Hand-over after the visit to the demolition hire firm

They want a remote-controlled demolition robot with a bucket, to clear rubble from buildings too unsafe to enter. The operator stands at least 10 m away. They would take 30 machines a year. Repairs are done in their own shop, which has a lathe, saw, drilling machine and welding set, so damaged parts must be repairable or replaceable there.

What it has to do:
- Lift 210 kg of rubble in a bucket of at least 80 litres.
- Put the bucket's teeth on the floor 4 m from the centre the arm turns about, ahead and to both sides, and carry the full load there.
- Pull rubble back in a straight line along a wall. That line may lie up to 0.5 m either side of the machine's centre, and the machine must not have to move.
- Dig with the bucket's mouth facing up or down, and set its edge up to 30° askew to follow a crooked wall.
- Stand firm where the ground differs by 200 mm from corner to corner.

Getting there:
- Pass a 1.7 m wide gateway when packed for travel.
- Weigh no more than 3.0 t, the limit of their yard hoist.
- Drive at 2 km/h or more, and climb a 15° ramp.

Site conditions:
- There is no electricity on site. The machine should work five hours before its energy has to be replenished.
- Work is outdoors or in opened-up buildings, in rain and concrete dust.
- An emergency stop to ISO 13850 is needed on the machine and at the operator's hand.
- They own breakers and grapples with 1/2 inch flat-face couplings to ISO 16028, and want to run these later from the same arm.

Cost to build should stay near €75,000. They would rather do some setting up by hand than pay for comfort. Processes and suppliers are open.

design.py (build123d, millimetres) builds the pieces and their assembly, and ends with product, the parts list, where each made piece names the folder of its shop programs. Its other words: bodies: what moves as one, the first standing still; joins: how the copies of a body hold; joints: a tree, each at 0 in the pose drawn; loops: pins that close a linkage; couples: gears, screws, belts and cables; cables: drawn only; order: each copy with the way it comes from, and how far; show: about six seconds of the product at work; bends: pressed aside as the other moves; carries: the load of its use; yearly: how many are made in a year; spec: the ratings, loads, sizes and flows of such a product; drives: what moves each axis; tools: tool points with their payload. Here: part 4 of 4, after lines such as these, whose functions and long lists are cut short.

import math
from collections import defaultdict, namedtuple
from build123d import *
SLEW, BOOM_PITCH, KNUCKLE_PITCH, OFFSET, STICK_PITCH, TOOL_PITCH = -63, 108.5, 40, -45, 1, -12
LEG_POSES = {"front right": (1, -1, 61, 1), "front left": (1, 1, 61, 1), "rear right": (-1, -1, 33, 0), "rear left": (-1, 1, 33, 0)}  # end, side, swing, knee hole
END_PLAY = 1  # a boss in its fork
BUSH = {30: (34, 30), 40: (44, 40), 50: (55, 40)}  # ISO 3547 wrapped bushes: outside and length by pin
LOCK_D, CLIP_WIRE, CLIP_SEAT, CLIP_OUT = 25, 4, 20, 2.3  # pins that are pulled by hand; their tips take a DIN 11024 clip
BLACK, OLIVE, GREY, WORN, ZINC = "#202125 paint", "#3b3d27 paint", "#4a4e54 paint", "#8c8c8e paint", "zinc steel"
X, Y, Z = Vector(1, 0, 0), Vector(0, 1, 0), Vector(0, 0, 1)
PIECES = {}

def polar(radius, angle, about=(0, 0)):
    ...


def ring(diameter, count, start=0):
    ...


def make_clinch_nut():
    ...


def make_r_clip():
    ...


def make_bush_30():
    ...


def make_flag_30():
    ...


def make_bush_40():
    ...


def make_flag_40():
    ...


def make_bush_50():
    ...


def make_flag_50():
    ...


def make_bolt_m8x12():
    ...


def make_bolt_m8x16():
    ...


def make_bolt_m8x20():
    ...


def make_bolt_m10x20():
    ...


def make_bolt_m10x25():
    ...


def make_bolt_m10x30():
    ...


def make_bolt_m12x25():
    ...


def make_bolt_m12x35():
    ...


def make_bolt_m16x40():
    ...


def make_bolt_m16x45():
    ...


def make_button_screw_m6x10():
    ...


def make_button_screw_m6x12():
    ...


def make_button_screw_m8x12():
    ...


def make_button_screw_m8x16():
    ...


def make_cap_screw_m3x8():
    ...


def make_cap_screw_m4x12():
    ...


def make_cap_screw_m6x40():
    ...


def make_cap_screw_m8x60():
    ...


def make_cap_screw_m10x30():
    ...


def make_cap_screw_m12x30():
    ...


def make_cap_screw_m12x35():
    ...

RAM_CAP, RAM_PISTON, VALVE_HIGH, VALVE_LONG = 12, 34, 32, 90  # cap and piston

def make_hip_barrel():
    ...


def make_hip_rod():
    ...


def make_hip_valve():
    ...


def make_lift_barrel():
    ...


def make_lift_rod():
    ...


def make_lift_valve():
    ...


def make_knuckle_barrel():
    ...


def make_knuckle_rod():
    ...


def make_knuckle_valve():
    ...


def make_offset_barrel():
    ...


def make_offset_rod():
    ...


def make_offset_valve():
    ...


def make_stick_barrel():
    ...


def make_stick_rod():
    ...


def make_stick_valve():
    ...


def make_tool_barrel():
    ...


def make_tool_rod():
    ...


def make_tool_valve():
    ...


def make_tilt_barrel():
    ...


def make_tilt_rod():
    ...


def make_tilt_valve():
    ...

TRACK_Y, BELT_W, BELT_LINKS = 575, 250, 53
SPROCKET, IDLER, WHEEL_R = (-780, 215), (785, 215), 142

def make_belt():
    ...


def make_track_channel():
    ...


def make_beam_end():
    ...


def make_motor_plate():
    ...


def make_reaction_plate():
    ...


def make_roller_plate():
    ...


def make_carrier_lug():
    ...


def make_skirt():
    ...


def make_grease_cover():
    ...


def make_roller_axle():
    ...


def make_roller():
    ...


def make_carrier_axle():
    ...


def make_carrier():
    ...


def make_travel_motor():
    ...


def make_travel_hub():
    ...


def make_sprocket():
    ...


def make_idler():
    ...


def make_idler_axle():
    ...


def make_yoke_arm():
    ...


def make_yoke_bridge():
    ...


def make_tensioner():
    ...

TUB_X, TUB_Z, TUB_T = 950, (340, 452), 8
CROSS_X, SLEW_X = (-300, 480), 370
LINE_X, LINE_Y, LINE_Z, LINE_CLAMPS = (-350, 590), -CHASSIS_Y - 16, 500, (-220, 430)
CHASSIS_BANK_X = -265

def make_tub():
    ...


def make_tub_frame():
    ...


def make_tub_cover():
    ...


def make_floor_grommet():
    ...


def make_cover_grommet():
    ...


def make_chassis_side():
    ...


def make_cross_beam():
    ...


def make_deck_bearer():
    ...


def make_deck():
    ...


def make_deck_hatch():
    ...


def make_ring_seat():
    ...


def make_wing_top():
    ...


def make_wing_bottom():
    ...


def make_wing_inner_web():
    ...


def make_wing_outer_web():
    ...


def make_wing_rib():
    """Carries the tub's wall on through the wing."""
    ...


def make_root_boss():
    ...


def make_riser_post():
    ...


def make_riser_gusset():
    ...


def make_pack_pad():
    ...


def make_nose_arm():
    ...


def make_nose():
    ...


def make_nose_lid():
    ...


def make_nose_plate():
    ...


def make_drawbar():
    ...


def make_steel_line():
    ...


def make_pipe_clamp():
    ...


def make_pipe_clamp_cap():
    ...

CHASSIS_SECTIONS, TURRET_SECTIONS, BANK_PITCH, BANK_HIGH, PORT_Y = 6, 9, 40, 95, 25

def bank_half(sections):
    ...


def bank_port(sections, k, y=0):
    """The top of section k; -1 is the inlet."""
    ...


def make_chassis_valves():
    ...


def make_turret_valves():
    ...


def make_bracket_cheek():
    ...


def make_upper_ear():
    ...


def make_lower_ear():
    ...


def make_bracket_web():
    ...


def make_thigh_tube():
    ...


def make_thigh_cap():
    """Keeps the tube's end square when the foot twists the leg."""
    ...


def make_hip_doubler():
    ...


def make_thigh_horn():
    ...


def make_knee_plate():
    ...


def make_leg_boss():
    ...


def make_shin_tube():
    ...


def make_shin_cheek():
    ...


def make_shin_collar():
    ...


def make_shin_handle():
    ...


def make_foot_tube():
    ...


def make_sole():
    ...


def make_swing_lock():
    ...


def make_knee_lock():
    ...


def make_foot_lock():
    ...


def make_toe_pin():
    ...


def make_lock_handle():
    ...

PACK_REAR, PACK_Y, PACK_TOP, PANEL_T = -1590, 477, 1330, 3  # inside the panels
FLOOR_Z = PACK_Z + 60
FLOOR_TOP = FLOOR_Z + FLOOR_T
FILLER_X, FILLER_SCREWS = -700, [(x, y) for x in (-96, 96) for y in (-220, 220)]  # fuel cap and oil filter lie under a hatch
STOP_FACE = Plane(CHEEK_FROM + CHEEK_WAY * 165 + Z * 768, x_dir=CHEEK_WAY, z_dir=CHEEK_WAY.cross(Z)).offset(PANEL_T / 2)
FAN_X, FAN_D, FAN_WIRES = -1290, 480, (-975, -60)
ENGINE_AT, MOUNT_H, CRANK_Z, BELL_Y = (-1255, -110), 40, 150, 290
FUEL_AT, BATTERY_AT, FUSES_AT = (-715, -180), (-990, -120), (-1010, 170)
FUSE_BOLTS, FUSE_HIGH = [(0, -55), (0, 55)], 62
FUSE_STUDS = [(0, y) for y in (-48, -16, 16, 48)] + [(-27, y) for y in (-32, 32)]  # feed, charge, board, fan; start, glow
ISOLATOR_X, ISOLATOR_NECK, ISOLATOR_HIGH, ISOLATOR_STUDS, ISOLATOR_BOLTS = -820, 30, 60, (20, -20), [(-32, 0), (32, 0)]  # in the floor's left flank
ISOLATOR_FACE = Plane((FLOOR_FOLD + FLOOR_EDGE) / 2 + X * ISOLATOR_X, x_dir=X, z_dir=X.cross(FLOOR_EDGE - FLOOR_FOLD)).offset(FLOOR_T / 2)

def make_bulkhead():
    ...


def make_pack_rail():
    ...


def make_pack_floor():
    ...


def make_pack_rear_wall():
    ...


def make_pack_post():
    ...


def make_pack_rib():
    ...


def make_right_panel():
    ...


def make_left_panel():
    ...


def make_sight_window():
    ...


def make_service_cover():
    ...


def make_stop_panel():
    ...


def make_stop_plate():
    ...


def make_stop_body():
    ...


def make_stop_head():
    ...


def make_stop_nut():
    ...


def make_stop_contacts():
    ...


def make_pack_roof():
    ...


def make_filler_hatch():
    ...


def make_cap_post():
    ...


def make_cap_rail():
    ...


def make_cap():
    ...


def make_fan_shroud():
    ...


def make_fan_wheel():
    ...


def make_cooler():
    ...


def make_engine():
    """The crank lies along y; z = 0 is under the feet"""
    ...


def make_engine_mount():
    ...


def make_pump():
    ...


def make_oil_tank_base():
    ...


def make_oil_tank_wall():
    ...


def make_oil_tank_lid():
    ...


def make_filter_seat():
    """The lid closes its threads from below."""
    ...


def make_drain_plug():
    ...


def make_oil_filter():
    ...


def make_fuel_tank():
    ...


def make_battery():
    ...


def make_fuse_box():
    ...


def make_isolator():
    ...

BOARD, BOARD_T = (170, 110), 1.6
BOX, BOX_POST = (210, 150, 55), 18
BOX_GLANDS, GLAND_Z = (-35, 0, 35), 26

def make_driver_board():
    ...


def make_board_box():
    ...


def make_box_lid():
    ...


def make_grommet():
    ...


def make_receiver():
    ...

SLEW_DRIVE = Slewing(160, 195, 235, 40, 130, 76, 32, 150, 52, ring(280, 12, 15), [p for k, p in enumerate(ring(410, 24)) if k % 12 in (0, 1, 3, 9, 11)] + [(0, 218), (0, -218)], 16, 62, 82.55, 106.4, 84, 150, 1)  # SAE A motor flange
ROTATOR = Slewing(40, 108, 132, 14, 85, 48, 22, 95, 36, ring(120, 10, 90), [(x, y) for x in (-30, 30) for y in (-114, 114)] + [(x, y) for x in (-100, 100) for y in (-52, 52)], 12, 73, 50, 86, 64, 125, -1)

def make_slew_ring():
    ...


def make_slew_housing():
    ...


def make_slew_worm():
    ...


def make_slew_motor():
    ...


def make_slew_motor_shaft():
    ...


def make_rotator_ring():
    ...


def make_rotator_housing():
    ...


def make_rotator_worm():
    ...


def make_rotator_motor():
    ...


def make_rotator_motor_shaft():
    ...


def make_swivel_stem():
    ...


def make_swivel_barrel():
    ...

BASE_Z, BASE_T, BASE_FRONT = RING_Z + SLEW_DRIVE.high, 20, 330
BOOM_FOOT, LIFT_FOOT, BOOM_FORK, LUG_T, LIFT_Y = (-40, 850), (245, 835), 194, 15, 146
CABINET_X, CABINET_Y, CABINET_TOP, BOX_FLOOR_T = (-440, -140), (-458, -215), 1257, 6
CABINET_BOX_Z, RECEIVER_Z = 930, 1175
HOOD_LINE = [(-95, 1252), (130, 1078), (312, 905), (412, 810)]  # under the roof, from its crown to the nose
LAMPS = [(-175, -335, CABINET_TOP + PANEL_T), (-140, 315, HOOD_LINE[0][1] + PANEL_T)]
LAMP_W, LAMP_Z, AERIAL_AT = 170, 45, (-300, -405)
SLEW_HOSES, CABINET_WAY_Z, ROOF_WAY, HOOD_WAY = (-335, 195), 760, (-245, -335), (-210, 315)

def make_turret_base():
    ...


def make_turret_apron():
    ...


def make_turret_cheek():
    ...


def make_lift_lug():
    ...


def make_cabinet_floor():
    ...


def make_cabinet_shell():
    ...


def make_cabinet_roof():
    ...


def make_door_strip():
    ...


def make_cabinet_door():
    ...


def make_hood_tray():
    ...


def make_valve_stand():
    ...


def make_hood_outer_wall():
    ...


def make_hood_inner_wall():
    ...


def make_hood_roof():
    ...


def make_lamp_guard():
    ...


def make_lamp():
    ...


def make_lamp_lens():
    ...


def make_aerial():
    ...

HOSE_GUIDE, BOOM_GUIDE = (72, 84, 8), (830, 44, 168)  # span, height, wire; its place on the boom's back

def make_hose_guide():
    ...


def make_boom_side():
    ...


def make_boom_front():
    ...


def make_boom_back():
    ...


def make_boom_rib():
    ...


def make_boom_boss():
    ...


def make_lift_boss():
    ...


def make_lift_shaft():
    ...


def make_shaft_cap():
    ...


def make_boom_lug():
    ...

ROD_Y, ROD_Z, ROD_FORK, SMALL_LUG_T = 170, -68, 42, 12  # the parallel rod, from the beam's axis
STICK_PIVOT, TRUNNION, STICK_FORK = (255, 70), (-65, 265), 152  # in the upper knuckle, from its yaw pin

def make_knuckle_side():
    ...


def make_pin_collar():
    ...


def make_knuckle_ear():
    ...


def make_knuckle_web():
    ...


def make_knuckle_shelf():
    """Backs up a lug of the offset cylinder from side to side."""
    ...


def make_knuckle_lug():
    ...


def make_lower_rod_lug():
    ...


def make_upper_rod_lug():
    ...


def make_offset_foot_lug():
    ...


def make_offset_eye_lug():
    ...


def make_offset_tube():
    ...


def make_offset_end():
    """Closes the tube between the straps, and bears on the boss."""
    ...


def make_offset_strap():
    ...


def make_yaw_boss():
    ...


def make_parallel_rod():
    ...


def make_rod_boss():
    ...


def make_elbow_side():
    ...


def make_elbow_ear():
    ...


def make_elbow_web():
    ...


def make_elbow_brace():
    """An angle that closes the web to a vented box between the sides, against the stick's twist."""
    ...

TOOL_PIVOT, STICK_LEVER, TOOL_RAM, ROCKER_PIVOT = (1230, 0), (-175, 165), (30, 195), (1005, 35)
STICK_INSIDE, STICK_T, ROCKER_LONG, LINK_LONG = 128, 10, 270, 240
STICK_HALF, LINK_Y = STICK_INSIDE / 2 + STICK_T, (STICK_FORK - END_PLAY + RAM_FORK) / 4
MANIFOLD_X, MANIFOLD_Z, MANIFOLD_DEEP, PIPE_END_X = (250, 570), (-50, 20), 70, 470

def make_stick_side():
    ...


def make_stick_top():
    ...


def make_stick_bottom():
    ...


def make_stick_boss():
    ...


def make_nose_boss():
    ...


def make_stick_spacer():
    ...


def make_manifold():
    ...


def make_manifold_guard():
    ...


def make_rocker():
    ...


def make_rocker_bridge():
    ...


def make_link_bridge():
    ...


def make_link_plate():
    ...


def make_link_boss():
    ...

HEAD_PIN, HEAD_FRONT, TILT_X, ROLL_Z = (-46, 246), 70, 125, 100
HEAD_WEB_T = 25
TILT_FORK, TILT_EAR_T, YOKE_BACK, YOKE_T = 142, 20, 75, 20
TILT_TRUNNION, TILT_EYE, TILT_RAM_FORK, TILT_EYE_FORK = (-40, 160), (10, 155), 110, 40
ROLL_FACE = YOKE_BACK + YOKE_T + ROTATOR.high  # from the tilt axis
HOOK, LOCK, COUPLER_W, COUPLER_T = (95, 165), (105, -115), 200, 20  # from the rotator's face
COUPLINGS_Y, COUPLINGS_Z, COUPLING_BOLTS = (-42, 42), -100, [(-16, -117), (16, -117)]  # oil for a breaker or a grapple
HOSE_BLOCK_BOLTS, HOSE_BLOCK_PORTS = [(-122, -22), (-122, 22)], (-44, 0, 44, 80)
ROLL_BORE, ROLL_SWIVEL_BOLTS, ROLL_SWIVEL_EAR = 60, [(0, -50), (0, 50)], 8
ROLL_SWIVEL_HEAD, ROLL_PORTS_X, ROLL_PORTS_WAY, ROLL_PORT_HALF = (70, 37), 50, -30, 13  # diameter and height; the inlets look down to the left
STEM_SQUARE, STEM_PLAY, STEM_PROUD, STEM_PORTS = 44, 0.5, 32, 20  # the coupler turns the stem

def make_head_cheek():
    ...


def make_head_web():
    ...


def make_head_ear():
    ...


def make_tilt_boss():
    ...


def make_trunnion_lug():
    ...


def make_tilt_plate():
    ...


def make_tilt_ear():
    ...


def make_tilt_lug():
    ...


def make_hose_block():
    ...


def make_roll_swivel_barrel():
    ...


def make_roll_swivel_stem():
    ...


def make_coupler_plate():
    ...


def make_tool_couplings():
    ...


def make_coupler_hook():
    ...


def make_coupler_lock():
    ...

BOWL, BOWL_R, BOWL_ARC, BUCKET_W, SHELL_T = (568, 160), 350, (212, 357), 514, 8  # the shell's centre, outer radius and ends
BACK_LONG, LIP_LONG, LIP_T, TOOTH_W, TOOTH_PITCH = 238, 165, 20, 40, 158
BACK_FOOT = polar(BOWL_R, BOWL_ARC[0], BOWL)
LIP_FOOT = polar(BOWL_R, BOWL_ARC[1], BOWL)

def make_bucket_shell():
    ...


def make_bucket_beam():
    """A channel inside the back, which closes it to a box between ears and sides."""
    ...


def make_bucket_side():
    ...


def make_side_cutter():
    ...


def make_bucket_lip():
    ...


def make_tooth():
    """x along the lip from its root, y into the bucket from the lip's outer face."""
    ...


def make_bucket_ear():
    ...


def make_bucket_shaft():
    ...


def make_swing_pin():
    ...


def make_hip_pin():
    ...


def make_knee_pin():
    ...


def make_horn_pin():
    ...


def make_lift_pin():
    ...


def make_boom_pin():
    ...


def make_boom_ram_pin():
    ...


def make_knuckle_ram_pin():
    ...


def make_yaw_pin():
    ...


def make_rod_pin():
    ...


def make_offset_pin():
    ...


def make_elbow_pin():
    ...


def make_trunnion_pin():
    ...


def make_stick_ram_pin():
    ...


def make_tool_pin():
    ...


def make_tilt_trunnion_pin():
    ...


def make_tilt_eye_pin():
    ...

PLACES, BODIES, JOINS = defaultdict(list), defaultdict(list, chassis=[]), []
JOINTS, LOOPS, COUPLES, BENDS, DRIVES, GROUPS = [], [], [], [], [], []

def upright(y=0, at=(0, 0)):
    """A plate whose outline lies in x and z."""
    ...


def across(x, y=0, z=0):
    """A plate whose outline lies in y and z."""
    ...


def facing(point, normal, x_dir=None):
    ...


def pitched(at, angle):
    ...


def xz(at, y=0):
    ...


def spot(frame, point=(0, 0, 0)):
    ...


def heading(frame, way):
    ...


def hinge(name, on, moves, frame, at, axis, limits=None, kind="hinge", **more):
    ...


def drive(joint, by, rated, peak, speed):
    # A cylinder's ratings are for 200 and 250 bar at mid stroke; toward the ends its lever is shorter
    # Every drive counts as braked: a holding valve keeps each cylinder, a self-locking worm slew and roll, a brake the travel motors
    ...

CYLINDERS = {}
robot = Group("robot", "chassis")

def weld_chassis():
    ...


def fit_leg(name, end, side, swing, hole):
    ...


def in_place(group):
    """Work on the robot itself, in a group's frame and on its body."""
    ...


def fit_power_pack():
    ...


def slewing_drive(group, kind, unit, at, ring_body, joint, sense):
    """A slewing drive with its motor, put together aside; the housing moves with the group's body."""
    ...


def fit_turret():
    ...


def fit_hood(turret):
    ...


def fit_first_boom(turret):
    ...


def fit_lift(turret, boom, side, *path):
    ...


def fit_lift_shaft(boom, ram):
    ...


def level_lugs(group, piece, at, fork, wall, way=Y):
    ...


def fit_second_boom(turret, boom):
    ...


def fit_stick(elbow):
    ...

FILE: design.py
def fit_wrist(stick):
    head = stick.aside("pitch bracket", pitched(TOOL_PIVOT, TOOL_PITCH - STICK_PITCH), "pitch bracket")
    web = head.put("Head web", across(HEAD_FRONT - HEAD_WEB_T / 2, 0, ROLL_Z))
    ears = [head.put("Head ear", Pos(TILT_X, 0, ROLL_Z + s * 52), X, web) for s in (-1, 1)]
    seat = head.put("Tilt boss", Pos(TILT_X, 0, ROLL_Z), Z, ears)
    level_lugs(head, "Trunnion lug", Z * ROLL_Z, TILT_RAM_FORK, head.pair("Head cheek", (STICK_FORK + LUG_T) / 2, [web, *ears])[1])
    head.bushes(40, seat, (TILT_X, 0, ROLL_Z), Z, TILT_FORK)

    reach = Vector(TOOL_PIVOT) + Vector(HEAD_PIN).rotate(Axis.Z, TOOL_PITCH - STICK_PITCH) - Vector(ROCKER_PIVOT)
    corner = lambda a, b, opposite: math.degrees(math.acos((a * a + b * b - opposite ** 2) / (2 * a * b)))
    rocker = stick.aside("rocker", pitched(ROCKER_PIVOT, math.degrees(math.atan2(reach.Y, reach.X)) + corner(ROCKER_LONG, reach.length, LINK_LONG)), "rocker")
    rocker.pair("Rocker", (STICK_FORK + LUG_T) / 2, rocker.put("Rocker bridge", Pos(ROCKER_LONG / 2, 0, 10)))
    link = rocker.aside("tool link", pitched((ROCKER_LONG, 0), corner(ROCKER_LONG, LINK_LONG, reach.length) - 180), "tool link")
    plates = link.pair("Link plate", LINK_Y, link.put("Link bridge", Pos(LINK_LONG / 2, 0, 0)))
    seats = [(link.put("Link boss", upright(s * LINK_Y, (x, 0)), Y * s, side), x, s) for s, side in zip((-1, 1), plates) for x in (0, LINK_LONG)]
    for seat, x, s in seats:
        link.bushes(40, seat, (x, s * LINK_Y, 0), Y * s, BUSH[40][1])
    robot.fit(rocker, X)
    in_place(rocker).pin("Tool pin", (0, 0, 0), -Y, 10)
    robot.fit(head, X)
    in_place(head).pin("Tool pin", (0, 0, 0), -Y, 100)
    robot.fit(link, Z)
    in_place(head).pin("Tool pin", xz(HEAD_PIN), -Y, -50)
    hinge("tool pitch", stick.body, head.body, head.frame, (0, 0, 0), -Y, (-82, 60))
    hinge("rocker", stick.body, rocker.body, rocker.frame, (0, 0, 0), -Y)
    hinge("tool link", rocker.body, link.body, link.frame, (0, 0, 0), -Y)
    LOOPS.append({"between": [link.body, head.body], "at": tuple(spot(head.frame, xz(HEAD_PIN))), "axis": tuple(heading(head.frame, Y))})
    ram = robot.cylinder("Tool", "tool", stick, xz(TOOL_RAM), rocker, (ROCKER_LONG, 0, 0), Y)
    in_place(stick).pin("Stick ram pin", xz(TOOL_RAM), -Y, -45, thin=True)
    in_place(rocker).pin("Tool pin", (ROCKER_LONG, 0, 0), -Y, 170)
    drive("tool pitch", ram, 12000, 15000, 40)

    yoke = head.aside("tilt yoke", Pos(TILT_X, 0, ROLL_Z), "tilt yoke")
    back = facing((YOKE_BACK, 0, 0), -X, Y)
    wall = yoke.put("Tilt plate", back * Pos(0, 0, -YOKE_T / 2))
    level_lugs(yoke, "Tilt lug", (0, 0, 0), TILT_EYE_FORK, wall, -X)
    for s in (-1, 1):
        yoke.put("Tilt ear", Pos(0, 0, s * (TILT_FORK + TILT_EAR_T) / 2), -X, wall)
    hinge("tilt", head.body, yoke.body, yoke.frame, (0, 0, 0), Z, (-40, 40))
    coupler = yoke.aside("coupler", Pos(ROLL_FACE, 0, 0), "bucket")
    hinge("roll", yoke.body, coupler.body, coupler.frame, (-ROTATOR.worm_z, 0, 0), X, (-180, 180))
    roll_face = facing((ROLL_FACE, 0, 0), -X, Y)
    unit, motor, motor_frame = slewing_drive(yoke, "Rotator", ROTATOR, roll_face, coupler.body, "roll", 1)
    yoke.fit(unit, -Z)
    yoke.screws("Cap screw M12x35", ROTATOR.case_bolts, Z, back)
    yoke.put("Hose block", back * Location((HOSE_BLOCK_BOLTS[0][0], 0, 0), (0, 0, 180)), -X)
    yoke.screws("Cap screw M6x40", HOSE_BLOCK_BOLTS, Z, back * Pos(0, 0, 30))
    coupler.pair("Coupler hook", (COUPLER_W - LUG_T) / 2, coupler.put("Coupler plate", across(COUPLER_T / 2)), way=X)
    coupler.put("Tool couplings", across(COUPLER_T), X)
    coupler.screws("Cap screw M6x40", COUPLING_BOLTS, Z, across(COUPLER_T + 30))
    yoke.fit(coupler, X)
    yoke.screws("Cap screw M12x35", [(ROLL_FACE + COUPLER_T, *p) for p in ROTATOR.ring_bolts], X, body=coupler.body)
    yoke.unit([("Roll swivel barrel", None), ("Roll swivel stem", coupler.body)], roll_face, -X)
    yoke.screws("Bolt M8x20", ROLL_SWIVEL_BOLTS, Z, back * Pos(0, 0, ROLL_SWIVEL_EAR))
    robot.fit(yoke, X)
    in_place(yoke).pin("Tool pin", (0, 0, 0), Z, 0)
    ram = robot.cylinder("Tilt", "tilt", head, (*TILT_TRUNNION, ROLL_Z), yoke, TILT_EYE, -Z)
    for s in (-1, 1):
        in_place(head).pin("Tilt trunnion pin", (*TILT_TRUNNION, ROLL_Z), Z * s, -55, face=TILT_RAM_FORK / 2 + SMALL_LUG_T)
    in_place(yoke).pin("Tilt eye pin", TILT_EYE, Z, -42)
    drive("tilt", ram, 3500, 4400, 25)
    drive("roll", motor, 2200, 2800, 42)

    bucket = coupler.aside("bucket")
    shell, on_lip = bucket.put("Bucket shell"), pitched(LIP_FOOT, BOWL_ARC[1] + 90)
    lip = bucket.put("Bucket lip", on_lip * Pos(0, 0, LIP_T / 2), Z, shell)
    for k in range(4):
        bucket.put("Tooth", on_lip * upright((k - 1.5) * TOOTH_PITCH), heading(on_lip, X), lip)
    beam = bucket.put("Bucket beam", pitched(BACK_FOOT, BOWL_ARC[0] - 90) * Pos(0, 0, -SHELL_T), Z, shell)
    for s, side in zip((-1, 1), bucket.pair("Bucket side", (BUCKET_W + SHELL_T) / 2, [shell, lip, beam])):
        bucket.put("Side cutter", upright(s * (BUCKET_W / 2 + SHELL_T + 3)), Y * s, side)
    bucket.put("Bucket shaft", upright(0, HOOK), Y, bucket.pair("Bucket ear", (COUPLER_W + END_PLAY + LUG_T) / 2, shell, way=-X), travel=400)
    robot.fit(bucket, Z)  # with clip and lock pulled, it lifts out of the hooks
    half = (COUPLER_W + END_PLAY) / 2 + LUG_T
    in_place(bucket).put("Coupler lock", facing(xz(LOCK, -half), -Y, Z), -Y)
    in_place(bucket).put("R clip", facing(xz(LOCK, half + CLIP_OUT), -Y, Z), -Z)
    return yoke, bucket, motor_frame


weld_chassis()
brackets = {name: fit_leg(name, *pose) for name, pose in LEG_POSES.items()}
pack_box, engine = fit_power_pack()
turret, arm_box, turret_bank, slew_motor = fit_turret()
first_boom = fit_first_boom(turret)
fit_lift(turret, first_boom, 1, Z * 600)
fit_hood(turret)
knuckle, offset_beam, elbow = fit_second_boom(turret, first_boom)
fit_lift_shaft(first_boom, fit_lift(turret, first_boom, -1, X * 130, Y * 24, Z * 200, Y * 900))
stick = fit_stick(elbow)
tilt_yoke, bucket, roll_motor = fit_wrist(stick)


# ================================================================ hoses and cables
CABLES, RUBBER, SPIRAL_WRAP = [], "black rubber", "#e8a513 plastic"
HOSE_D, THIN_D, MAIN_D, SUCTION_D, PIPE_D, COOLANT_D, FUEL_D = 16, 13, 22, 32, 10, 28, 9


def via(group, *points):
    """Stations on a group's body: a point, or (point, direction)."""
    return [(group.body, spot(group.frame, p[0]), heading(group.frame, Vector(p[1]).normalized())) if len(p) == 2 else (group.body, spot(group.frame, p), None) for p in points]


def smoothed(stations):
    """Gives each station without a direction the one between its neighbours."""
    legs = [(b[1] - a[1]).normalized() for a, b in zip(stations, stations[1:])]
    return [(body, point, way or (before + after).normalized()) for (body, point, way), before, after in zip(stations, legs[:1] + legs, legs + legs[-1:])]


def hose(d, stations, finish=RUBBER):
    CABLES.append({"d": d, "finish": finish, "through": [[body, tuple(point), tuple(way)] for body, point, way in smoothed(stations)]})


def lanes(count, d, stations, side=Z):
    """The stations of several hoses that lie side by side round one path."""
    paths, radius = [[] for _ in range(count)], (d + 0.5) / 2 / math.sin(math.pi / count)
    for body, point, way in smoothed(stations):
        side = (side - way * side.dot(way)).normalized()
        for path, (a, b) in zip(paths, ring(2 * radius, count)):
            path.append((body, point + side * a + way.cross(side) * b, way))
    return paths


def wrap(d, stations, first, last):
    hose(d, smoothed(stations)[first:last + 1], SPIRAL_WRAP)


def hoses(count, d, stations, side=Z, finish=RUBBER):
    for lane in lanes(count, d, stations, side):
        hose(d, lane, finish)


def section_ports(bank, sections, *used):
    return [via(bank, (bank_port(sections, k, y), Z)) for k in used for y in (-PORT_Y, PORT_Y)]


def valve_port(name, face):
    """The station where a pair of hoses enters a cylinder's holding valve."""
    group, ram = CYLINDERS[name]
    return via(group, (Vector(ram.valve, 22 * face.Y, ram.tube / 2 + (VALVE_HIGH if face.Z else 19)), -face))


def gland(box, end, k):
    """From a board's socket out through the gland in front of it."""
    return via(box, *(((end * x, BOX_GLANDS[k], GLAND_Z), X * end) for x in (BOARD[0] / 2 - 6, BOX[0] / 2 + 18)))


def backward(stations):
    return [(body, point, way and -way) for body, point, way in reversed(stations)]


def chassis_hoses():
    bank = robot.aside("chassis valves", Pos(CHASSIS_BANK_X, 0, TUB_Z[0] + TUB_T))

    def pair(k, side, end, stations):
        x = CHASSIS_BANK_X + bank_port(CHASSIS_SECTIONS, k).X
        over_coils = via(robot, ((x, side * 95, 512), Y * side), ((x + end * 120, side * 205, 465), (end * 4, side, -1)))
        for port, lane in zip(section_ports(bank, CHASSIS_SECTIONS, k)[::side], lanes(2, THIN_D, over_coils + stations)):
            hose(THIN_D, port + lane)

    for k, side in enumerate((1, -1)):
        pair(k, side, -1, via(robot, (-620, side * 185, 450), ((SPROCKET[0] + 80, side * 150, TUB_Z[0]), -Z), ((SPROCKET[0], side * (TRACK_Y - 205), SPROCKET[1]), Y * side)))
        case_drain = via(robot, (-600, side * 130, 400), ((SPROCKET[0] + 96, side * 170, TUB_Z[0]), -Z), ((SPROCKET[0] + 30, side * (TRACK_Y - 205), SPROCKET[1] + 20), Y * side))
        hose(PIPE_D, via(bank, ((-bank_half(CHASSIS_SECTIONS), side * 42, 15), -X)) + case_drain)
    for k, (name, (end, side, *_)) in zip((5, 4, 3, 2), LEG_POSES.items()):
        inner = -end * side
        in_tub = via(robot, ((end * 660, side * 215, 400), X * end), ((end * (TUB_X + 10), side * 180, 395), X * end), (end * 1060, side * 300, 428))
        loop = via(brackets[name], (15, inner * 120, 420), ((115, inner * 90, 345), X), (178, inner * 90, 450), (165, inner * 115, 660))
        pair(k, side, end, in_tub + loop + valve_port(f"{name} hip", Y * inner))

    rear, front, pump, filter_z = -bank_half(CHASSIS_SECTIONS), bank_half(CHASSIS_SECTIONS), 55, 1205
    hose(SUCTION_D, via(robot, ((FILLER_X - 42, 185, filter_z), -X), ((-985, 220, 1110), (-1, 1, -3)), (-1050, 290, 900)) + via(engine, ((pump, 420, CRANK_Z), -X)))
    hose(MAIN_D, via(engine, ((pump, 350, CRANK_Z - 25), X)) + via(robot, (-1000, 90, 790), (-860, 0, 770), ((-725, -15, FLOOR_Z), -Z), (-690, -15, 480)) + via(bank, ((rear, -15, 40), X)))
    hose(MAIN_D, via(bank, ((rear, 15, 70), -X)) + via(robot, (-650, 5, 490), ((-680, -5, FLOOR_Z), Z), (-700, -5, 1000), (-830, -20, 1230), ((FAN_X + 230, -30, PACK_TOP - 33), -X)))
    hose(MAIN_D, via(robot, ((FAN_X + 230, 60, PACK_TOP - 33), X), (-900, 75, 1240), ((FILLER_X - 21, 149, filter_z), (1, 1.7, 0))))
    hose(THIN_D, via(engine, ((0, 345, CRANK_Z + 62), Z)) + via(robot, (-1150, 290, 1130), (-900, 280, 1215), ((FILLER_X - 21, 221, filter_z), (1, -1.7, 0))))  # the pump's case drain
    hose(COOLANT_D, via(engine, ((0, 180, 385), Y)) + via(robot, ((ENGINE_AT[0], 205, PACK_TOP - 65), Z)))
    hose(COOLANT_D, via(engine, ((-70, 200, 315), Y)) + via(robot, ((ENGINE_AT[0] - 70, 205, 1110), Z), ((ENGINE_AT[0] - 70, 205, PACK_TOP - 65), Z)))
    hoses(2, FUEL_D, via(robot, ((-845, -150, FLOOR_TOP + 400), Z), ((-920, -130, 1100), -X)) + via(engine, ((110, 20, 310), -X)), Y)  # feed and return
    hoses(2, MAIN_D, via(bank, ((front, 0, 50), X)) + via(robot, ((SLEW_X - 50, 0, 500), X)))
    # the load-sensing line
    hose(HOSE_D, via(robot, ((LINE_X[1], LINE_Y, LINE_Z), X), ((695, -294, 494), (1, 1, 0)), (715, -160, 494), (600, -25, 494), ((SLEW_X + 50, 0, 494), -X)))
    hose(HOSE_D, via(robot, ((LINE_X[0], LINE_Y, LINE_Z), -X), (-460, -350, 520), ((-555, -372, 558), -X), ((-620, -310, 560), Y), ((-625, -130, 560), Y), ((-645, -50, FLOOR_Z), Z),
                     (-760, -25, 860), (-1000, 110, 930)) + via(engine, ((25, 420, CRANK_Z + 82), -X)))


def arm_hoses():
    def ports(*used):
        return section_ports(turret_bank, TURRET_SECTIONS, *used)

    def pair(k, stations, d=THIN_D):
        for port, lane in zip(ports(k), lanes(2, d, stations, -Z)):
            hose(d, port + lane)

    swivel = via(turret, (-375, 170, 940), (-345, 60, 810), ((-200, 0, 740), X), ((-50, 0, 736), X))
    pair(-1, swivel, 20)
    hose(THIN_D, via(turret_bank, ((-bank_half(TURRET_SECTIONS) + 15, -55, 75), -Y)) + via(turret, (-350, 200, 790), (-230, 65, 735), ((-40, 30, 735), X)))
    pair(6, via(turret, (-150, 185, 940), (-270, 180, 850), ((*SLEW_HOSES, BASE_Z + 5), -Z)) + via(slew_motor, ((-SLEW_DRIVE.motor_d / 2, 0, 70), X)))
    boom_loop = via(turret, ((30, 202, 945), (4, 0, -1)), ((130, 202, 925), X), (250, 200, 930), (400, 180, 975), (490, 165, 1086), (445, 150, 1249), (294, 150, 1341), (110, 125, 1418)) + valve_port("second boom", -Y)
    pair(7, boom_loop)
    wrap(40, boom_loop, 5, 8)
    pair(8, via(turret, ((85, 202, 965), X), (235, 202, 985), (285, 190, 1075), (215, 180, 1190), (70, 165, 1305)) + valve_port("left lift", Z))
    lift_loop = via(turret, (-70, 175, 1000), (-290, 130, 1080), (-420, -30, 1190), (-300, -150, 1290), (-185, -186, 1200), (-215, -186, 1010), (-165, -188, 892), (-30, -215, 850),
                    (111, -230, 910), (156, -232, 1025), (120, -238, 1150), (35, -232, 1235)) + valve_port("right lift", Y)
    pair(8, lift_loop)
    wrap(40, lift_loop, 4, 11)

    y, top, bottom = STICK_HALF + MANIFOLD_DEEP / 2, MANIFOLD_Z[1], MANIFOLD_Z[0]
    right = (via(turret, (-330, 150, 965), (-450, 10, 940), (-580, -100, 1080)) + via(first_boom, (700, -140, 390), (940, -125, 250), (1060, -135, 100))
             + via(knuckle, (145, -148, 50), (128, -170, -50), (130, -245, -150)) + via(offset_beam, (232, -235, -100), (516, -163, -95))
             + via(elbow, (23, -135, -90), (80, -132, 120), (105, -128, 260)) + via(stick, (-170, -122, 135), (-20, -115, 130), (168, -122, 191), (323, -125, 264), (450, -125, 287),
                                                                                   (560, -122, 220), (575, -115, 110), ((545, -y, top), -Z)))
    for port, lane in zip(ports(0, 1), lanes(4, HOSE_D, right)):  # roll and tool supply
        hose(HOSE_D, port + lane)
    wrap(50, right, 6, 12)
    wrap(58, right, 17, 21)

    left = (via(turret, (-290, 135, 1020), (-480, 95, 990), (-625, 100, 1130)) + via(first_boom, (600, 50, 340), ((BOOM_GUIDE[0], BOOM_GUIDE[1], BOOM_GUIDE[2] + 43), X), (1040, 110, 120)) + via(knuckle, (190, 230, 130), (215, 305, -40), (300, 215, -240))
            + via(offset_beam, (0, 113, -185), (139, 168, -150), (308, 223, -115)))
    wrap(80, left, 6, 11)
    tails = [via(stick, ((MANIFOLD_X[0] + 15 + 45 * k, y, bottom), Z)) for k in (0, 2, 3, 1)]  # tool pitch and tilt
    tails += lanes(2, HOSE_D, via(knuckle, (330, 190, 160)) + via(offset_beam, (400, 200, 95)) + via(elbow, (-140, 140, 250)) + valve_port("stick", Y))
    tails += lanes(2, HOSE_D, via(knuckle, (340, 230, 130), (490, 80, 70)) + valve_port("offset", -Y))
    for k, (port, lane, tail) in enumerate(zip(ports(2, 3, 4, 5), lanes(8, HOSE_D, left), tails)):
        hose(HOSE_D, port + (lane if k < 4 else lane[:6]) + tail)

    # from the left manifold to the tool and tilt cylinders
    hoses(2, THIN_D, via(stick, ((265, y, top), Z), (300, 90, 190), (540, 95, 295)) + valve_port("tool", Y), X)
    tilt_loop = via(stick, ((400, y, top), Z), (470, 125, 165), (630, 130, 235), (715, 140, 150), (760, 170, 20), (880, 260, 20), (960, 290, 170), (1060, 250, 260)) + valve_port("tilt", -Y)
    hoses(2, THIN_D, tilt_loop, X)
    wrap(44, tilt_loop, 2, 4)

    # from the right manifold to the roll motor, the hose block and, through the roll swivel, the coupler
    hoses(2, THIN_D, via(stick, ((MANIFOLD_X[1], -y, -35), X), (800, -135, -135), (990, -160, -90), (1120, -180, 130), (1330, -190, 250)) + via(roll_motor, ((0, ROTATOR.motor_d / 2, 112), -Y)))
    for k, z in enumerate(HOSE_BLOCK_PORTS):
        across_k, low, bend = -y + 15 * (k - 1.5), -92 - 14 * (k % 2), 110 + 35 * k
        union = via(stick, ((PIPE_END_X, across_k, low), X))
        hose(PIPE_D, via(stick, ((MANIFOLD_X[0], across_k, 5), -X), ((bend, across_k, 5), -X), ((bend - 50, across_k, -45), -Z), ((bend, across_k, low), X)) + union, ZINC)
        hose(THIN_D, union + via(stick, (690, across_k - 8, -160), (830 + 25 * k, -130, -285 + 14 * k), (1040 + 12 * k, -140, -250 + 10 * k), (1110 - 8 * k, -145, -70), (1185 - 5 * k, -138, 45 + 0.9 * z))
             + via(tilt_yoke, ((YOKE_BACK - 60, HOSE_BLOCK_BOLTS[0][0], z), X)))
    out = Vector(0, *polar(1, ROLL_PORTS_WAY))
    for s, sag, beside in ((-1, (1270, -40, -300), (30, 130, -160)), (1, (1270, -45, -238), (30, 90, -120))):
        union = via(stick, ((1060, s * 22 - 55, -125), X))
        hose(PIPE_D, via(stick, ((520 + 20 * s, -y + 15, bottom), -Z), ((680, s * 22 - 55, -125), X)) + union, ZINC)
        inlet = X * ROLL_PORTS_X + out * math.sqrt((ROLL_SWIVEL_HEAD[0] / 2) ** 2 - ROLL_PORT_HALF ** 2) + out.cross(X) * s * ROLL_PORT_HALF
        hose(THIN_D, union + via(stick, sag) + via(tilt_yoke, (beside, Z), (inlet, -out)))
        hose(PIPE_D, via(bucket, *(((COUPLER_T + STEM_PORTS, s * ROLL_PORT_HALF, z), -Z) for z in (-STEM_SQUARE / 2, COUPLINGS_Z))), ZINC)


def wiring():
    plus, minus = (via(robot, ((BATTERY_AT[0] + 55, BATTERY_AT[1] + y, FLOOR_TOP + 192), Z)) for y in (95, -95))
    isolator = robot.aside("isolator", ISOLATOR_FACE.location)
    live, switched = (via(isolator, ((x, 0, ISOLATOR_HIGH), Z)) for x in ISOLATOR_STUDS)
    hose(12, plus + via(robot, ((-920, 40, 895), Y), ((-910, 270, 865), Y), ((-850, 332, 825), (3, 0, -2))) + backward(live), "red plastic")
    hose(12, switched + via(robot, ((-895, 335, 780), -X), ((-950, 280, 785), -Y), (-955, 120, 845), (-990, 0, 880)) + via(engine, ((182, 70, 215), -X)), "red plastic")  # starter
    hose(12, minus + via(robot, (-1000, -215, 890)) + via(engine, ((110, -110, 200), -X)))
    fuse_box = robot.aside("fuse box", Pos(*FUSES_AT, FLOOR_TOP))
    feed, charge, *fused, start, glow = (via(fuse_box, ((*p, FUSE_HIGH), Z)) for p in FUSE_STUDS)
    hose(8, switched + via(robot, ((-875, 348, 762), -X), ((-945, 270, 745), -Y), (-980, 150, 740)) + backward(feed), "red plastic")
    hose(5, start + via(robot, (-1045, 85, 745), (-1035, 25, 840)) + via(engine, ((182, 120, 215), -X)), "red plastic")
    hose(5, glow + via(robot, (-1040, 180, 820), (-1060, 70, 960)) + via(engine, ((85, 140, 360), -X)), "red plastic")
    hose(8, charge + via(robot, (-970, 150, 880), (-950, -110, 1000)) + via(engine, ((210, -130, 330), -X)), "red plastic")  # alternator
    supply = lanes(2, 5, via(robot, (-850, -10, 1080), (-620, 30, 1170)) + backward(gland(pack_box, 1, 0)))
    to_fan = via(robot, ((*FAN_WIRES, PACK_TOP), Z), (FAN_X + 250, -30, PACK_TOP + 115), ((FAN_X + 55, 0, PACK_TOP + 115), -X))
    fan = lanes(3, 5, to_fan, X)
    for poles, to_board, to_motor, finish in zip((fused, (minus, minus)), supply, fan, ("red plastic", RUBBER)):
        hose(5, poles[0] + to_board, finish)
        hose(5, poles[1] + to_motor, finish)
    outputs = lanes(4, 5, gland(pack_box, -1, 1) + via(robot, (-600, -325, 1160), (-800, -260, 1190)), X + Z)
    hose(5, outputs[0] + fan[2])
    hose(5, outputs[2] + via(engine, ((55, -120, 455), -X)))  # fuel solenoid
    hose(5, outputs[3] + via(engine, ((85, -100, 415), -X)))  # two cores to the plug of the engine's senders
    hose(5, outputs[1] + via(robot, (-890, -215, 1130), (-892, -70, 930), ((-892, -20, 780), -Z), (-910, 70, 690)) + via(fuse_box, ((40, -40, 30), -X)))  # coils of the start and glow relays
    button = robot.aside("stop button", STOP_FACE.location)
    stop_loop = lanes(3, 4, gland(pack_box, -1, 2) + via(robot, (-590, -335, 1040)))
    for x, lane in zip((-5, 5), stop_loop):
        hose(4, lane + via(button, ((x, 14, PANEL_T - 38), -Y)))
    hose(4, stop_loop[2] + via(robot, ((-535, -280, 950), (0, 1, -1)), ((-535, -100, 790), (0, 1, -1)), ((-605, -42, FLOOR_Z), -Z), (-562, -124, 410), ((-430, -177, 362), X), ((0, -177, 362), X),
                               (305, -141, 460), ((SLEW_X + 10, -49, 490), Y)))  # to the slip ring
    hose(12, gland(pack_box, 1, 1) + via(robot, (-570, 20, 1080), ((-612, 0, FLOOR_Z), -Z), (-590, -50, 450), (-480, -125, 400), ((CHASSIS_BANK_X - 146, -55, 395), Y)))
    hose(10, gland(pack_box, 1, 2) + via(robot, (-555, 12, 1060), ((-612, -25, FLOOR_Z), -Z), (-560, -110, 410), ((-430, -165, 362), X), ((0, -165, 362), X), (300, -130, 460), ((SLEW_X, -50, 490), Y)))

    middle, wall = sum(CABINET_X) / 2, CABINET_Y[1]
    hose(10, via(turret, ((-40, -30, 735), -X), (-220, -70, 738), ((middle - 22, wall, CABINET_WAY_Z), -Y)) + backward(gland(arm_box, 1, 0)))
    hose(12, gland(arm_box, 1, 1) + via(turret, ((middle, wall, CABINET_WAY_Z), Y), (-300, 100, 790), (-350, 310, 800)) + via(turret_bank, ((-bank_half(TURRET_SECTIONS) + 18, -55, 35), Y)))
    hose(4, via(turret, ((-40, -30, 724), -X), (-220, -70, 726), ((middle - 12, wall, CABINET_WAY_Z - 14), -Y), ((middle - 12, wall - 95, 840), Z), ((middle + 45, wall - 75, 1010), Z),
                ((middle + BOX_GLANDS[2] + 7, wall - PANEL_T - GLAND_Z, RECEIVER_Z - 85), Z)))  # the stop loop, from the slip ring to the receiver
    hose(8, gland(arm_box, -1, 2) + via(turret, ((middle + BOX_GLANDS[2], wall - PANEL_T - GLAND_Z, RECEIVER_Z - 85), Z)))
    hose(4, via(turret, ((middle + BOX_GLANDS[0], wall - PANEL_T - GLAND_Z, RECEIVER_Z - 85), -Z), (middle - 30, -300, 1075), ((ROOF_WAY[0] - 4, ROOF_WAY[1], CABINET_TOP), Z),
                ((AERIAL_AT[0] + 16, AERIAL_AT[1] + 20, CABINET_TOP + 35), (-4, -5, 0))))
    lamps = lanes(2, 6, gland(arm_box, -1, 1) + via(turret, ((middle + 5, -290, 1088), -Y)), heading(turret.frame, X))
    backs = [via(turret, (Vector(at) + Vector(-28, 0, LAMP_Z), X)) for at in LAMPS]
    hose(6, lamps[0] + via(turret, ((ROOF_WAY[0] + 3, ROOF_WAY[1], CABINET_TOP), Z)) + backs[0])
    hose(6, lamps[1] + via(turret, (middle + 10, -345, 980), (middle + 20, -320, 800), ((middle + 22, wall, CABINET_WAY_Z), Y), (-260, 100, 780), (-230, 235, 860), (-225, 245, 1100),
                           ((*HOOD_WAY, HOOD_LINE[0][1]), Z)) + backs[1])


chassis_hoses()
arm_hoses()
wiring()

def copies(piece, shape):
    return [place * shape for place in PLACES[piece]]


if __name__ == "__main__":
    assembly = Compound(children=[
        *copies("Clinch nut", make_clinch_nut()),  # Clinch nut
        *copies("R clip", make_r_clip()),  # R clip
        *copies("Bush 30", make_bush_30()),  # Bush 30
        *copies("Flag 30", make_flag_30()),  # Flag 30
        *copies("Bush 40", make_bush_40()),  # Bush 40
        *copies("Flag 40", make_flag_40()),  # Flag 40
        *copies("Bush 50", make_bush_50()),  # Bush 50
        *copies("Flag 50", make_flag_50()),  # Flag 50
        *copies("Bolt M8x12", make_bolt_m8x12()),  # Bolt M8x12
        *copies("Bolt M8x16", make_bolt_m8x16()),  # Bolt M8x16
        *copies("Bolt M8x20", make_bolt_m8x20()),  # Bolt M8x20
        *copies("Bolt M10x20", make_bolt_m10x20()),  # Bolt M10x20
        *copies("Bolt M10x25", make_bolt_m10x25()),  # Bolt M10x25
        *copies("Bolt M10x30", make_bolt_m10x30()),  # Bolt M10x30
        *copies("Bolt M12x25", make_bolt_m12x25()),  # Bolt M12x25
        *copies("Bolt M12x35", make_bolt_m12x35()),  # Bolt M12x35
        *copies("Bolt M16x40", make_bolt_m16x40()),  # Bolt M16x40
        *copies("Bolt M16x45", make_bolt_m16x45()),  # Bolt M16x45
        *copies("Button screw M6x10", make_button_screw_m6x10()),  # Button screw M6x10
        *copies("Button screw M6x12", make_button_screw_m6x12()),  # Button screw M6x12
        *copies("Button screw M8x12", make_button_screw_m8x12()),  # Button screw M8x12
        *copies("Button screw M8x16", make_button_screw_m8x16()),  # Button screw M8x16
        *copies("Cap screw M3x8", make_cap_screw_m3x8()),  # Cap screw M3x8
        *copies("Cap screw M4x12", make_cap_screw_m4x12()),  # Cap screw M4x12
        *copies("Cap screw M6x40", make_cap_screw_m6x40()),  # Cap screw M6x40
        *copies("Cap screw M8x60", make_cap_screw_m8x60()),  # Cap screw M8x60
        *copies("Cap screw M10x30", make_cap_screw_m10x30()),  # Cap screw M10x30
        *copies("Cap screw M12x30", make_cap_screw_m12x30()),  # Cap screw M12x30
        *copies("Cap screw M12x35", make_cap_screw_m12x35()),  # Cap screw M12x35
        *copies("Hip barrel", make_hip_barrel()),  # Hip barrel
        *copies("Hip rod", make_hip_rod()),  # Hip rod
        *copies("Hip valve", make_hip_valve()),  # Hip valve
        *copies("Lift barrel", make_lift_barrel()),  # Lift barrel
        *copies("Lift rod", make_lift_rod()),  # Lift rod
        *copies("Lift valve", make_lift_valve()),  # Lift valve
        *copies("Knuckle barrel", make_knuckle_barrel()),  # Knuckle barrel
        *copies("Knuckle rod", make_knuckle_rod()),  # Knuckle rod
        *copies("Knuckle valve", make_knuckle_valve()),  # Knuckle valve
        *copies("Offset barrel", make_offset_barrel()),  # Offset barrel
        *copies("Offset rod", make_offset_rod()),  # Offset rod
        *copies("Offset valve", make_offset_valve()),  # Offset valve
        *copies("Stick barrel", make_stick_barrel()),  # Stick barrel
        *copies("Stick rod", make_stick_rod()),  # Stick rod
        *copies("Stick valve", make_stick_valve()),  # Stick valve
        *copies("Tool barrel", make_tool_barrel()),  # Tool barrel
        *copies("Tool rod", make_tool_rod()),  # Tool rod
        *copies("Tool valve", make_tool_valve()),  # Tool valve
        *copies("Tilt barrel", make_tilt_barrel()),  # Tilt barrel
        *copies("Tilt rod", make_tilt_rod()),  # Tilt rod
        *copies("Tilt valve", make_tilt_valve()),  # Tilt valve
        *copies("Belt", make_belt()),  # Belt
        *copies("Track channel", make_track_channel()),  # Track channel
        *copies("Beam end", make_beam_end()),  # Beam end
        *copies("Motor plate", make_motor_plate()),  # Motor plate
        *copies("Reaction plate", make_reaction_plate()),  # Reaction plate
        *copies("Roller plate", make_roller_plate()),  # Roller plate
        *copies("Carrier lug", make_carrier_lug()),  # Carrier lug
        *copies("Skirt", make_skirt()),  # Skirt
        *copies("Grease cover", make_grease_cover()),  # Grease cover
        *copies("Roller axle", make_roller_axle()),  # Roller axle
        *copies("Roller", make_roller()),  # Roller
        *copies("Carrier axle", make_carrier_axle()),  # Carrier axle
        *copies("Carrier", make_carrier()),  # Carrier
        *copies("Travel motor", make_travel_motor()),  # Travel motor
        *copies("Travel hub", make_travel_hub()),  # Travel hub
        *copies("Sprocket", make_sprocket()),  # Sprocket
        *copies("Idler", make_idler()),  # Idler
        *copies("Idler axle", make_idler_axle()),  # Idler axle
        *copies("Yoke arm", make_yoke_arm()),  # Yoke arm
        *copies("Yoke bridge", make_yoke_bridge()),  # Yoke bridge
        *copies("Tensioner", make_tensioner()),  # Tensioner
        *copies("Tub", make_tub()),  # Tub
        *copies("Tub frame", make_tub_frame()),  # Tub frame
        *copies("Tub cover", make_tub_cover()),  # Tub cover
        *copies("Floor grommet", make_floor_grommet()),  # Floor grommet
        *copies("Cover grommet", make_cover_grommet()),  # Cover grommet
        *copies("Chassis side", make_chassis_side()),  # Chassis side
        *copies("Cross beam", make_cross_beam()),  # Cross beam
        *copies("Deck bearer", make_deck_bearer()),  # Deck bearer
        *copies("Deck", make_deck()),  # Deck
        *copies("Deck hatch", make_deck_hatch()),  # Deck hatch
        *copies("Ring seat", make_ring_seat()),  # Ring seat
        *copies("Wing top", make_wing_top()),  # Wing top
        *copies("Wing bottom", make_wing_bottom()),  # Wing bottom
        *copies("Wing inner web", make_wing_inner_web()),  # Wing inner web
        *copies("Wing outer web", make_wing_outer_web()),  # Wing outer web
        *copies("Wing rib", make_wing_rib()),  # Wing rib
        *copies("Root boss", make_root_boss()),  # Root boss
        *copies("Riser post", make_riser_post()),  # Riser post
        *copies("Riser gusset", make_riser_gusset()),  # Riser gusset
        *copies("Pack pad", make_pack_pad()),  # Pack pad
        *copies("Nose arm", make_nose_arm()),  # Nose arm
        *copies("Nose", make_nose()),  # Nose
        *copies("Nose lid", make_nose_lid()),  # Nose lid
        *copies("Nose plate", make_nose_plate()),  # Nose plate
        *copies("Drawbar", make_drawbar()),  # Drawbar
        *copies("Steel line", make_steel_line()),  # Steel line
        *copies("Pipe clamp", make_pipe_clamp()),  # Pipe clamp
        *copies("Pipe clamp cap", make_pipe_clamp_cap()),  # Pipe clamp cap
        *copies("Chassis valves", make_chassis_valves()),  # Chassis valves
        *copies("Turret valves", make_turret_valves()),  # Turret valves
        *copies("Bracket cheek", make_bracket_cheek()),  # Bracket cheek
        *copies("Upper ear", make_upper_ear()),  # Upper ear
        *copies("Lower ear", make_lower_ear()),  # Lower ear
        *copies("Bracket web", make_bracket_web()),  # Bracket web
        *copies("Thigh tube", make_thigh_tube()),  # Thigh tube
        *copies("Thigh cap", make_thigh_cap()),  # Thigh cap
        *copies("Hip doubler", make_hip_doubler()),  # Hip doubler
        *copies("Thigh horn", make_thigh_horn()),  # Thigh horn
        *copies("Knee plate", make_knee_plate()),  # Knee plate
        *copies("Leg boss", make_leg_boss()),  # Leg boss
        *copies("Shin tube", make_shin_tube()),  # Shin tube
        *copies("Shin cheek", make_shin_cheek()),  # Shin cheek
        *copies("Shin collar", make_shin_collar()),  # Shin collar
        *copies("Shin handle", make_shin_handle()),  # Shin handle
        *copies("Foot tube", make_foot_tube()),  # Foot tube
        *copies("Sole", make_sole()),  # Sole
        *copies("Swing lock", make_swing_lock()),  # Swing lock
        *copies("Knee lock", make_knee_lock()),  # Knee lock
        *copies("Foot lock", make_foot_lock()),  # Foot lock
        *copies("Toe pin", make_toe_pin()),  # Toe pin
        *copies("Lock handle", make_lock_handle()),  # Lock handle
        *copies("Bulkhead", make_bulkhead()),  # Bulkhead
        *copies("Pack rail", make_pack_rail()),  # Pack rail
        *copies("Pack floor", make_pack_floor()),  # Pack floor
        *copies("Pack rear wall", make_pack_rear_wall()),  # Pack rear wall
        *copies("Pack post", make_pack_post()),  # Pack post
        *copies("Pack rib", make_pack_rib()),  # Pack rib
        *copies("Right panel", make_right_panel()),  # Right panel
        *copies("Left panel", make_left_panel()),  # Left panel
        *copies("Sight window", make_sight_window()),  # Sight window
        *copies("Service cover", make_service_cover()),  # Service cover
        *copies("Stop panel", make_stop_panel()),  # Stop panel
        *copies("Stop plate", make_stop_plate()),  # Stop plate
        *copies("Stop body", make_stop_body()),  # Stop body
        *copies("Stop head", make_stop_head()),  # Stop head
        *copies("Stop nut", make_stop_nut()),  # Stop nut
        *copies("Stop contacts", make_stop_contacts()),  # Stop contacts
        *copies("Pack roof", make_pack_roof()),  # Pack roof
        *copies("Filler hatch", make_filler_hatch()),  # Filler hatch

        *copies("Cap post", make_cap_post()),  # Cap post
        *copies("Cap rail", make_cap_rail()),  # Cap rail
        *copies("Cap", make_cap()),  # Cap
        *copies("Fan shroud", make_fan_shroud()),  # Fan shroud
        *copies("Fan wheel", make_fan_wheel()),  # Fan wheel
        *copies("Cooler", make_cooler()),  # Cooler
        *copies("Engine", make_engine()),  # Engine
        *copies("Engine mount", make_engine_mount()),  # Engine mount
        *copies("Pump", make_pump()),  # Pump
        *copies("Oil tank base", make_oil_tank_base()),  # Oil tank base
        *copies("Oil tank wall", make_oil_tank_wall()),  # Oil tank wall
        *copies("Oil tank lid", make_oil_tank_lid()),  # Oil tank lid
        *copies("Filter seat", make_filter_seat()),  # Filter seat
        *copies("Drain plug", make_drain_plug()),  # Drain plug
        *copies("Oil filter", make_oil_filter()),  # Oil filter
        *copies("Fuel tank", make_fuel_tank()),  # Fuel tank
        *copies("Battery", make_battery()),  # Battery
        *copies("Fuse box", make_fuse_box()),  # Fuse box
        *copies("Isolator", make_isolator()),  # Isolator
        *copies("Driver board", make_driver_board()),  # Driver board
        *copies("Board box", make_board_box()),  # Board box
        *copies("Box lid", make_box_lid()),  # Box lid
        *copies("Grommet", make_grommet()),  # Grommet
        *copies("Receiver", make_receiver()),  # Receiver
        *copies("Slew ring", make_slew_ring()),  # Slew ring
        *copies("Slew housing", make_slew_housing()),  # Slew housing
        *copies("Slew worm", make_slew_worm()),  # Slew worm
        *copies("Slew motor", make_slew_motor()),  # Slew motor
        *copies("Slew motor shaft", make_slew_motor_shaft()),  # Slew motor shaft
        *copies("Rotator ring", make_rotator_ring()),  # Rotator ring
        *copies("Rotator housing", make_rotator_housing()),  # Rotator housing
        *copies("Rotator worm", make_rotator_worm()),  # Rotator worm
        *copies("Rotator motor", make_rotator_motor()),  # Rotator motor
        *copies("Rotator motor shaft", make_rotator_motor_shaft()),  # Rotator motor shaft
        *copies("Swivel stem", make_swivel_stem()),  # Swivel stem
        *copies("Swivel barrel", make_swivel_barrel()),  # Swivel barrel
        *copies("Turret base", make_turret_base()),  # Turret base
        *copies("Turret apron", make_turret_apron()),  # Turret apron
        *copies("Turret cheek", make_turret_cheek()),  # Turret cheek
        *copies("Lift lug", make_lift_lug()),  # Lift lug
        *copies("Cabinet floor", make_cabinet_floor()),  # Cabinet floor
        *copies("Cabinet shell", make_cabinet_shell()),  # Cabinet shell
        *copies("Cabinet roof", make_cabinet_roof()),  # Cabinet roof
        *copies("Door strip", make_door_strip()),  # Door strip
        *copies("Cabinet door", make_cabinet_door()),  # Cabinet door
        *copies("Hood tray", make_hood_tray()),  # Hood tray
        *copies("Valve stand", make_valve_stand()),  # Valve stand
        *copies("Hood outer wall", make_hood_outer_wall()),  # Hood outer wall
        *copies("Hood inner wall", make_hood_inner_wall()),  # Hood inner wall
        *copies("Hood roof", make_hood_roof()),  # Hood roof
        *copies("Lamp guard", make_lamp_guard()),  # Lamp guard
        *copies("Lamp", make_lamp()),  # Lamp
        *copies("Lamp lens", make_lamp_lens()),  # Lamp lens
        *copies("Aerial", make_aerial()),  # Aerial
        *copies("Hose guide", make_hose_guide()),  # Hose guide
        *copies("Boom side", make_boom_side()),  # Boom side
        *copies("Boom front", make_boom_front()),  # Boom front
        *copies("Boom back", make_boom_back()),  # Boom back
        *copies("Boom rib", make_boom_rib()),  # Boom rib
        *copies("Boom boss", make_boom_boss()),  # Boom boss
        *copies("Lift boss", make_lift_boss()),  # Lift boss
        *copies("Lift shaft", make_lift_shaft()),  # Lift shaft
        *copies("Shaft cap", make_shaft_cap()),  # Shaft cap
        *copies("Boom lug", make_boom_lug()),  # Boom lug
        *copies("Knuckle side", make_knuckle_side()),  # Knuckle side
        *copies("Pin collar", make_pin_collar()),  # Pin collar
        *copies("Knuckle ear", make_knuckle_ear()),  # Knuckle ear
        *copies("Knuckle web", make_knuckle_web()),  # Knuckle web
        *copies("Knuckle shelf", make_knuckle_shelf()),  # Knuckle shelf
        *copies("Knuckle lug", make_knuckle_lug()),  # Knuckle lug
        *copies("Lower rod lug", make_lower_rod_lug()),  # Lower rod lug
        *copies("Upper rod lug", make_upper_rod_lug()),  # Upper rod lug
        *copies("Offset foot lug", make_offset_foot_lug()),  # Offset foot lug
        *copies("Offset eye lug", make_offset_eye_lug()),  # Offset eye lug
        *copies("Offset tube", make_offset_tube()),  # Offset tube
        *copies("Offset end", make_offset_end()),  # Offset end
        *copies("Offset strap", make_offset_strap()),  # Offset strap
        *copies("Yaw boss", make_yaw_boss()),  # Yaw boss
        *copies("Parallel rod", make_parallel_rod()),  # Parallel rod
        *copies("Rod boss", make_rod_boss()),  # Rod boss
        *copies("Elbow side", make_elbow_side()),  # Elbow side
        *copies("Elbow ear", make_elbow_ear()),  # Elbow ear
        *copies("Elbow web", make_elbow_web()),  # Elbow web
        *copies("Elbow brace", make_elbow_brace()),  # Elbow brace
        *copies("Stick side", make_stick_side()),  # Stick side
        *copies("Stick top", make_stick_top()),  # Stick top
        *copies("Stick bottom", make_stick_bottom()),  # Stick bottom
        *copies("Stick boss", make_stick_boss()),  # Stick boss
        *copies("Nose boss", make_nose_boss()),  # Nose boss
        *copies("Stick spacer", make_stick_spacer()),  # Stick spacer
        *copies("Manifold", make_manifold()),  # Manifold
        *copies("Manifold guard", make_manifold_guard()),  # Manifold guard
        *copies("Rocker", make_rocker()),  # Rocker
        *copies("Rocker bridge", make_rocker_bridge()),  # Rocker bridge
        *copies("Link bridge", make_link_bridge()),  # Link bridge
        *copies("Link plate", make_link_plate()),  # Link plate
        *copies("Link boss", make_link_boss()),  # Link boss
        *copies("Head cheek", make_head_cheek()),  # Head cheek
        *copies("Head web", make_head_web()),  # Head web
        *copies("Head ear", make_head_ear()),  # Head ear
        *copies("Tilt boss", make_tilt_boss()),  # Tilt boss
        *copies("Trunnion lug", make_trunnion_lug()),  # Trunnion lug
        *copies("Tilt plate", make_tilt_plate()),  # Tilt plate
        *copies("Tilt ear", make_tilt_ear()),  # Tilt ear
        *copies("Tilt lug", make_tilt_lug()),  # Tilt lug
        *copies("Hose block", make_hose_block()),  # Hose block
        *copies("Roll swivel barrel", make_roll_swivel_barrel()),  # Roll swivel barrel
        *copies("Roll swivel stem", make_roll_swivel_stem()),  # Roll swivel stem
        *copies("Coupler plate", make_coupler_plate()),  # Coupler plate
        *copies("Tool couplings", make_tool_couplings()),  # Tool couplings
        *copies("Coupler hook", make_coupler_hook()),  # Coupler hook
        *copies("Coupler lock", make_coupler_lock()),  # Coupler lock
        *copies("Bucket shell", make_bucket_shell()),  # Bucket shell
        *copies("Bucket beam", make_bucket_beam()),  # Bucket beam
        *copies("Bucket side", make_bucket_side()),  # Bucket side
        *copies("Side cutter", make_side_cutter()),  # Side cutter
        *copies("Bucket lip", make_bucket_lip()),  # Bucket lip
        *copies("Tooth", make_tooth()),  # Tooth
        *copies("Bucket ear", make_bucket_ear()),  # Bucket ear
        *copies("Bucket shaft", make_bucket_shaft()),  # Bucket shaft
        *copies("Swing pin", make_swing_pin()),  # Swing pin
        *copies("Hip pin", make_hip_pin()),  # Hip pin
        *copies("Knee pin", make_knee_pin()),  # Knee pin
        *copies("Horn pin", make_horn_pin()),  # Horn pin
        *copies("Lift pin", make_lift_pin()),  # Lift pin
        *copies("Boom pin", make_boom_pin()),  # Boom pin
        *copies("Boom ram pin", make_boom_ram_pin()),  # Boom ram pin
        *copies("Knuckle ram pin", make_knuckle_ram_pin()),  # Knuckle ram pin
        *copies("Yaw pin", make_yaw_pin()),  # Yaw pin
        *copies("Rod pin", make_rod_pin()),  # Rod pin
        *copies("Offset pin", make_offset_pin()),  # Offset pin
        *copies("Elbow pin", make_elbow_pin()),  # Elbow pin
        *copies("Trunnion pin", make_trunnion_pin()),  # Trunnion pin
        *copies("Stick ram pin", make_stick_ram_pin()),  # Stick ram pin
        *copies("Tool pin", make_tool_pin()),  # Tool pin
        *copies("Tilt trunnion pin", make_tilt_trunnion_pin()),  # Tilt trunnion pin
        *copies("Tilt eye pin", make_tilt_eye_pin()),  # Tilt eye pin
    ])

HIPS = [f"{name} hip" for name in LEG_POSES]
product = {
    "name": "Remote demolition robot with bucket",
    "yearly": 30,
    "pieces": PIECES,
    "bodies": dict(BODIES),
    "joins": JOINS,
    "joints": JOINTS,
    "loops": LOOPS,
    "couples": COUPLES,
    "bends": BENDS,
    "drives": DRIVES,
    "tools": [{"on": "Bucket shell-1", "at": tuple(spot(bucket.frame, (BOWL[0], 0, 0))), "payload_kg": 210}],
    # Supply: a 12 V 60 Ah battery and a 40 A alternator (60 A fuse). Behind a 20 A fuse each: the fan (15 A, speed by a signal wire) and the chassis board.
    # The isolator cuts everything off the battery. Relays in the fuse box feed the starter's solenoid and the glow plugs (30 A each, 40 A fuses).
    # Stop loop, 12 V 1 A from the chassis board: stop button, slip ring, the receiver's supply (0.4 A) and first safety relay, slip ring, the chassis board's relay.
    # Chassis board: its relay feeds 12 valve coils (1.5 A), the dump valve, the fuel solenoid, the start and glow relays (0.2 A) and, by the slip ring, the turret.
    # Its two inputs read the engine's senders, which close to the block at low oil pressure and hot coolant (3 mA); either drops the fuel solenoid.
    # Arm board: the receiver's second safety relay holds its relay, which feeds 18 valve coils (1.5 A) and two lamps (1.5 A). CAN links receiver and boards.
    # The two boards are alike: the arm board's socket to a next board stays empty, and their status lamps are read with the lid off.
    "cables": CABLES,  # hoses and steel pipes too, without their end fittings
    "order": GROUPS + robot.steps,
    "show": [
        {"move": {"slew": -SLEW, "offset": -OFFSET, "roll": 180, **dict.fromkeys(HIPS, 18)}, "seconds": 1.5},
        {"move": {"left track": 360, "right track": 360}, "seconds": 1, "steady": True},
        {"move": {"first boom": -48, "second boom": 25, "stick": -2, "tool pitch": -10, **dict.fromkeys(HIPS, 0)}, "seconds": 1.5},
        {"move": {"stick": -14, "tool pitch": -45}, "seconds": 1},
        {"move": {"first boom": -30, "second boom": 28, "stick": -28, "tool pitch": -78}, "seconds": 1},
        {"move": {"slew": 125, "offset": 70}, "seconds": 1},
        {"move": {"stick": 5, "tool pitch": 15, "tilt": 25}, "seconds": 1},
    ],
    "carries": [{"on": ["Bucket shell-1"], "newtons": 2100}],
    "spec": {
        "grams": 2_700_000,
        "volts": 12,
        # Oil runs tank, pump, chassis valves, swivel, turret valves, drives, cooler, filter, tank; of this only the steel line is listed
        "flows": [{"of": "hydraulic oil", "bar": 250, "in": (LINE_X[1] - 5, LINE_Y, LINE_Z), "out": (LINE_X[0] + 5, LINE_Y, LINE_Z), "bore": 10}],
    },
}
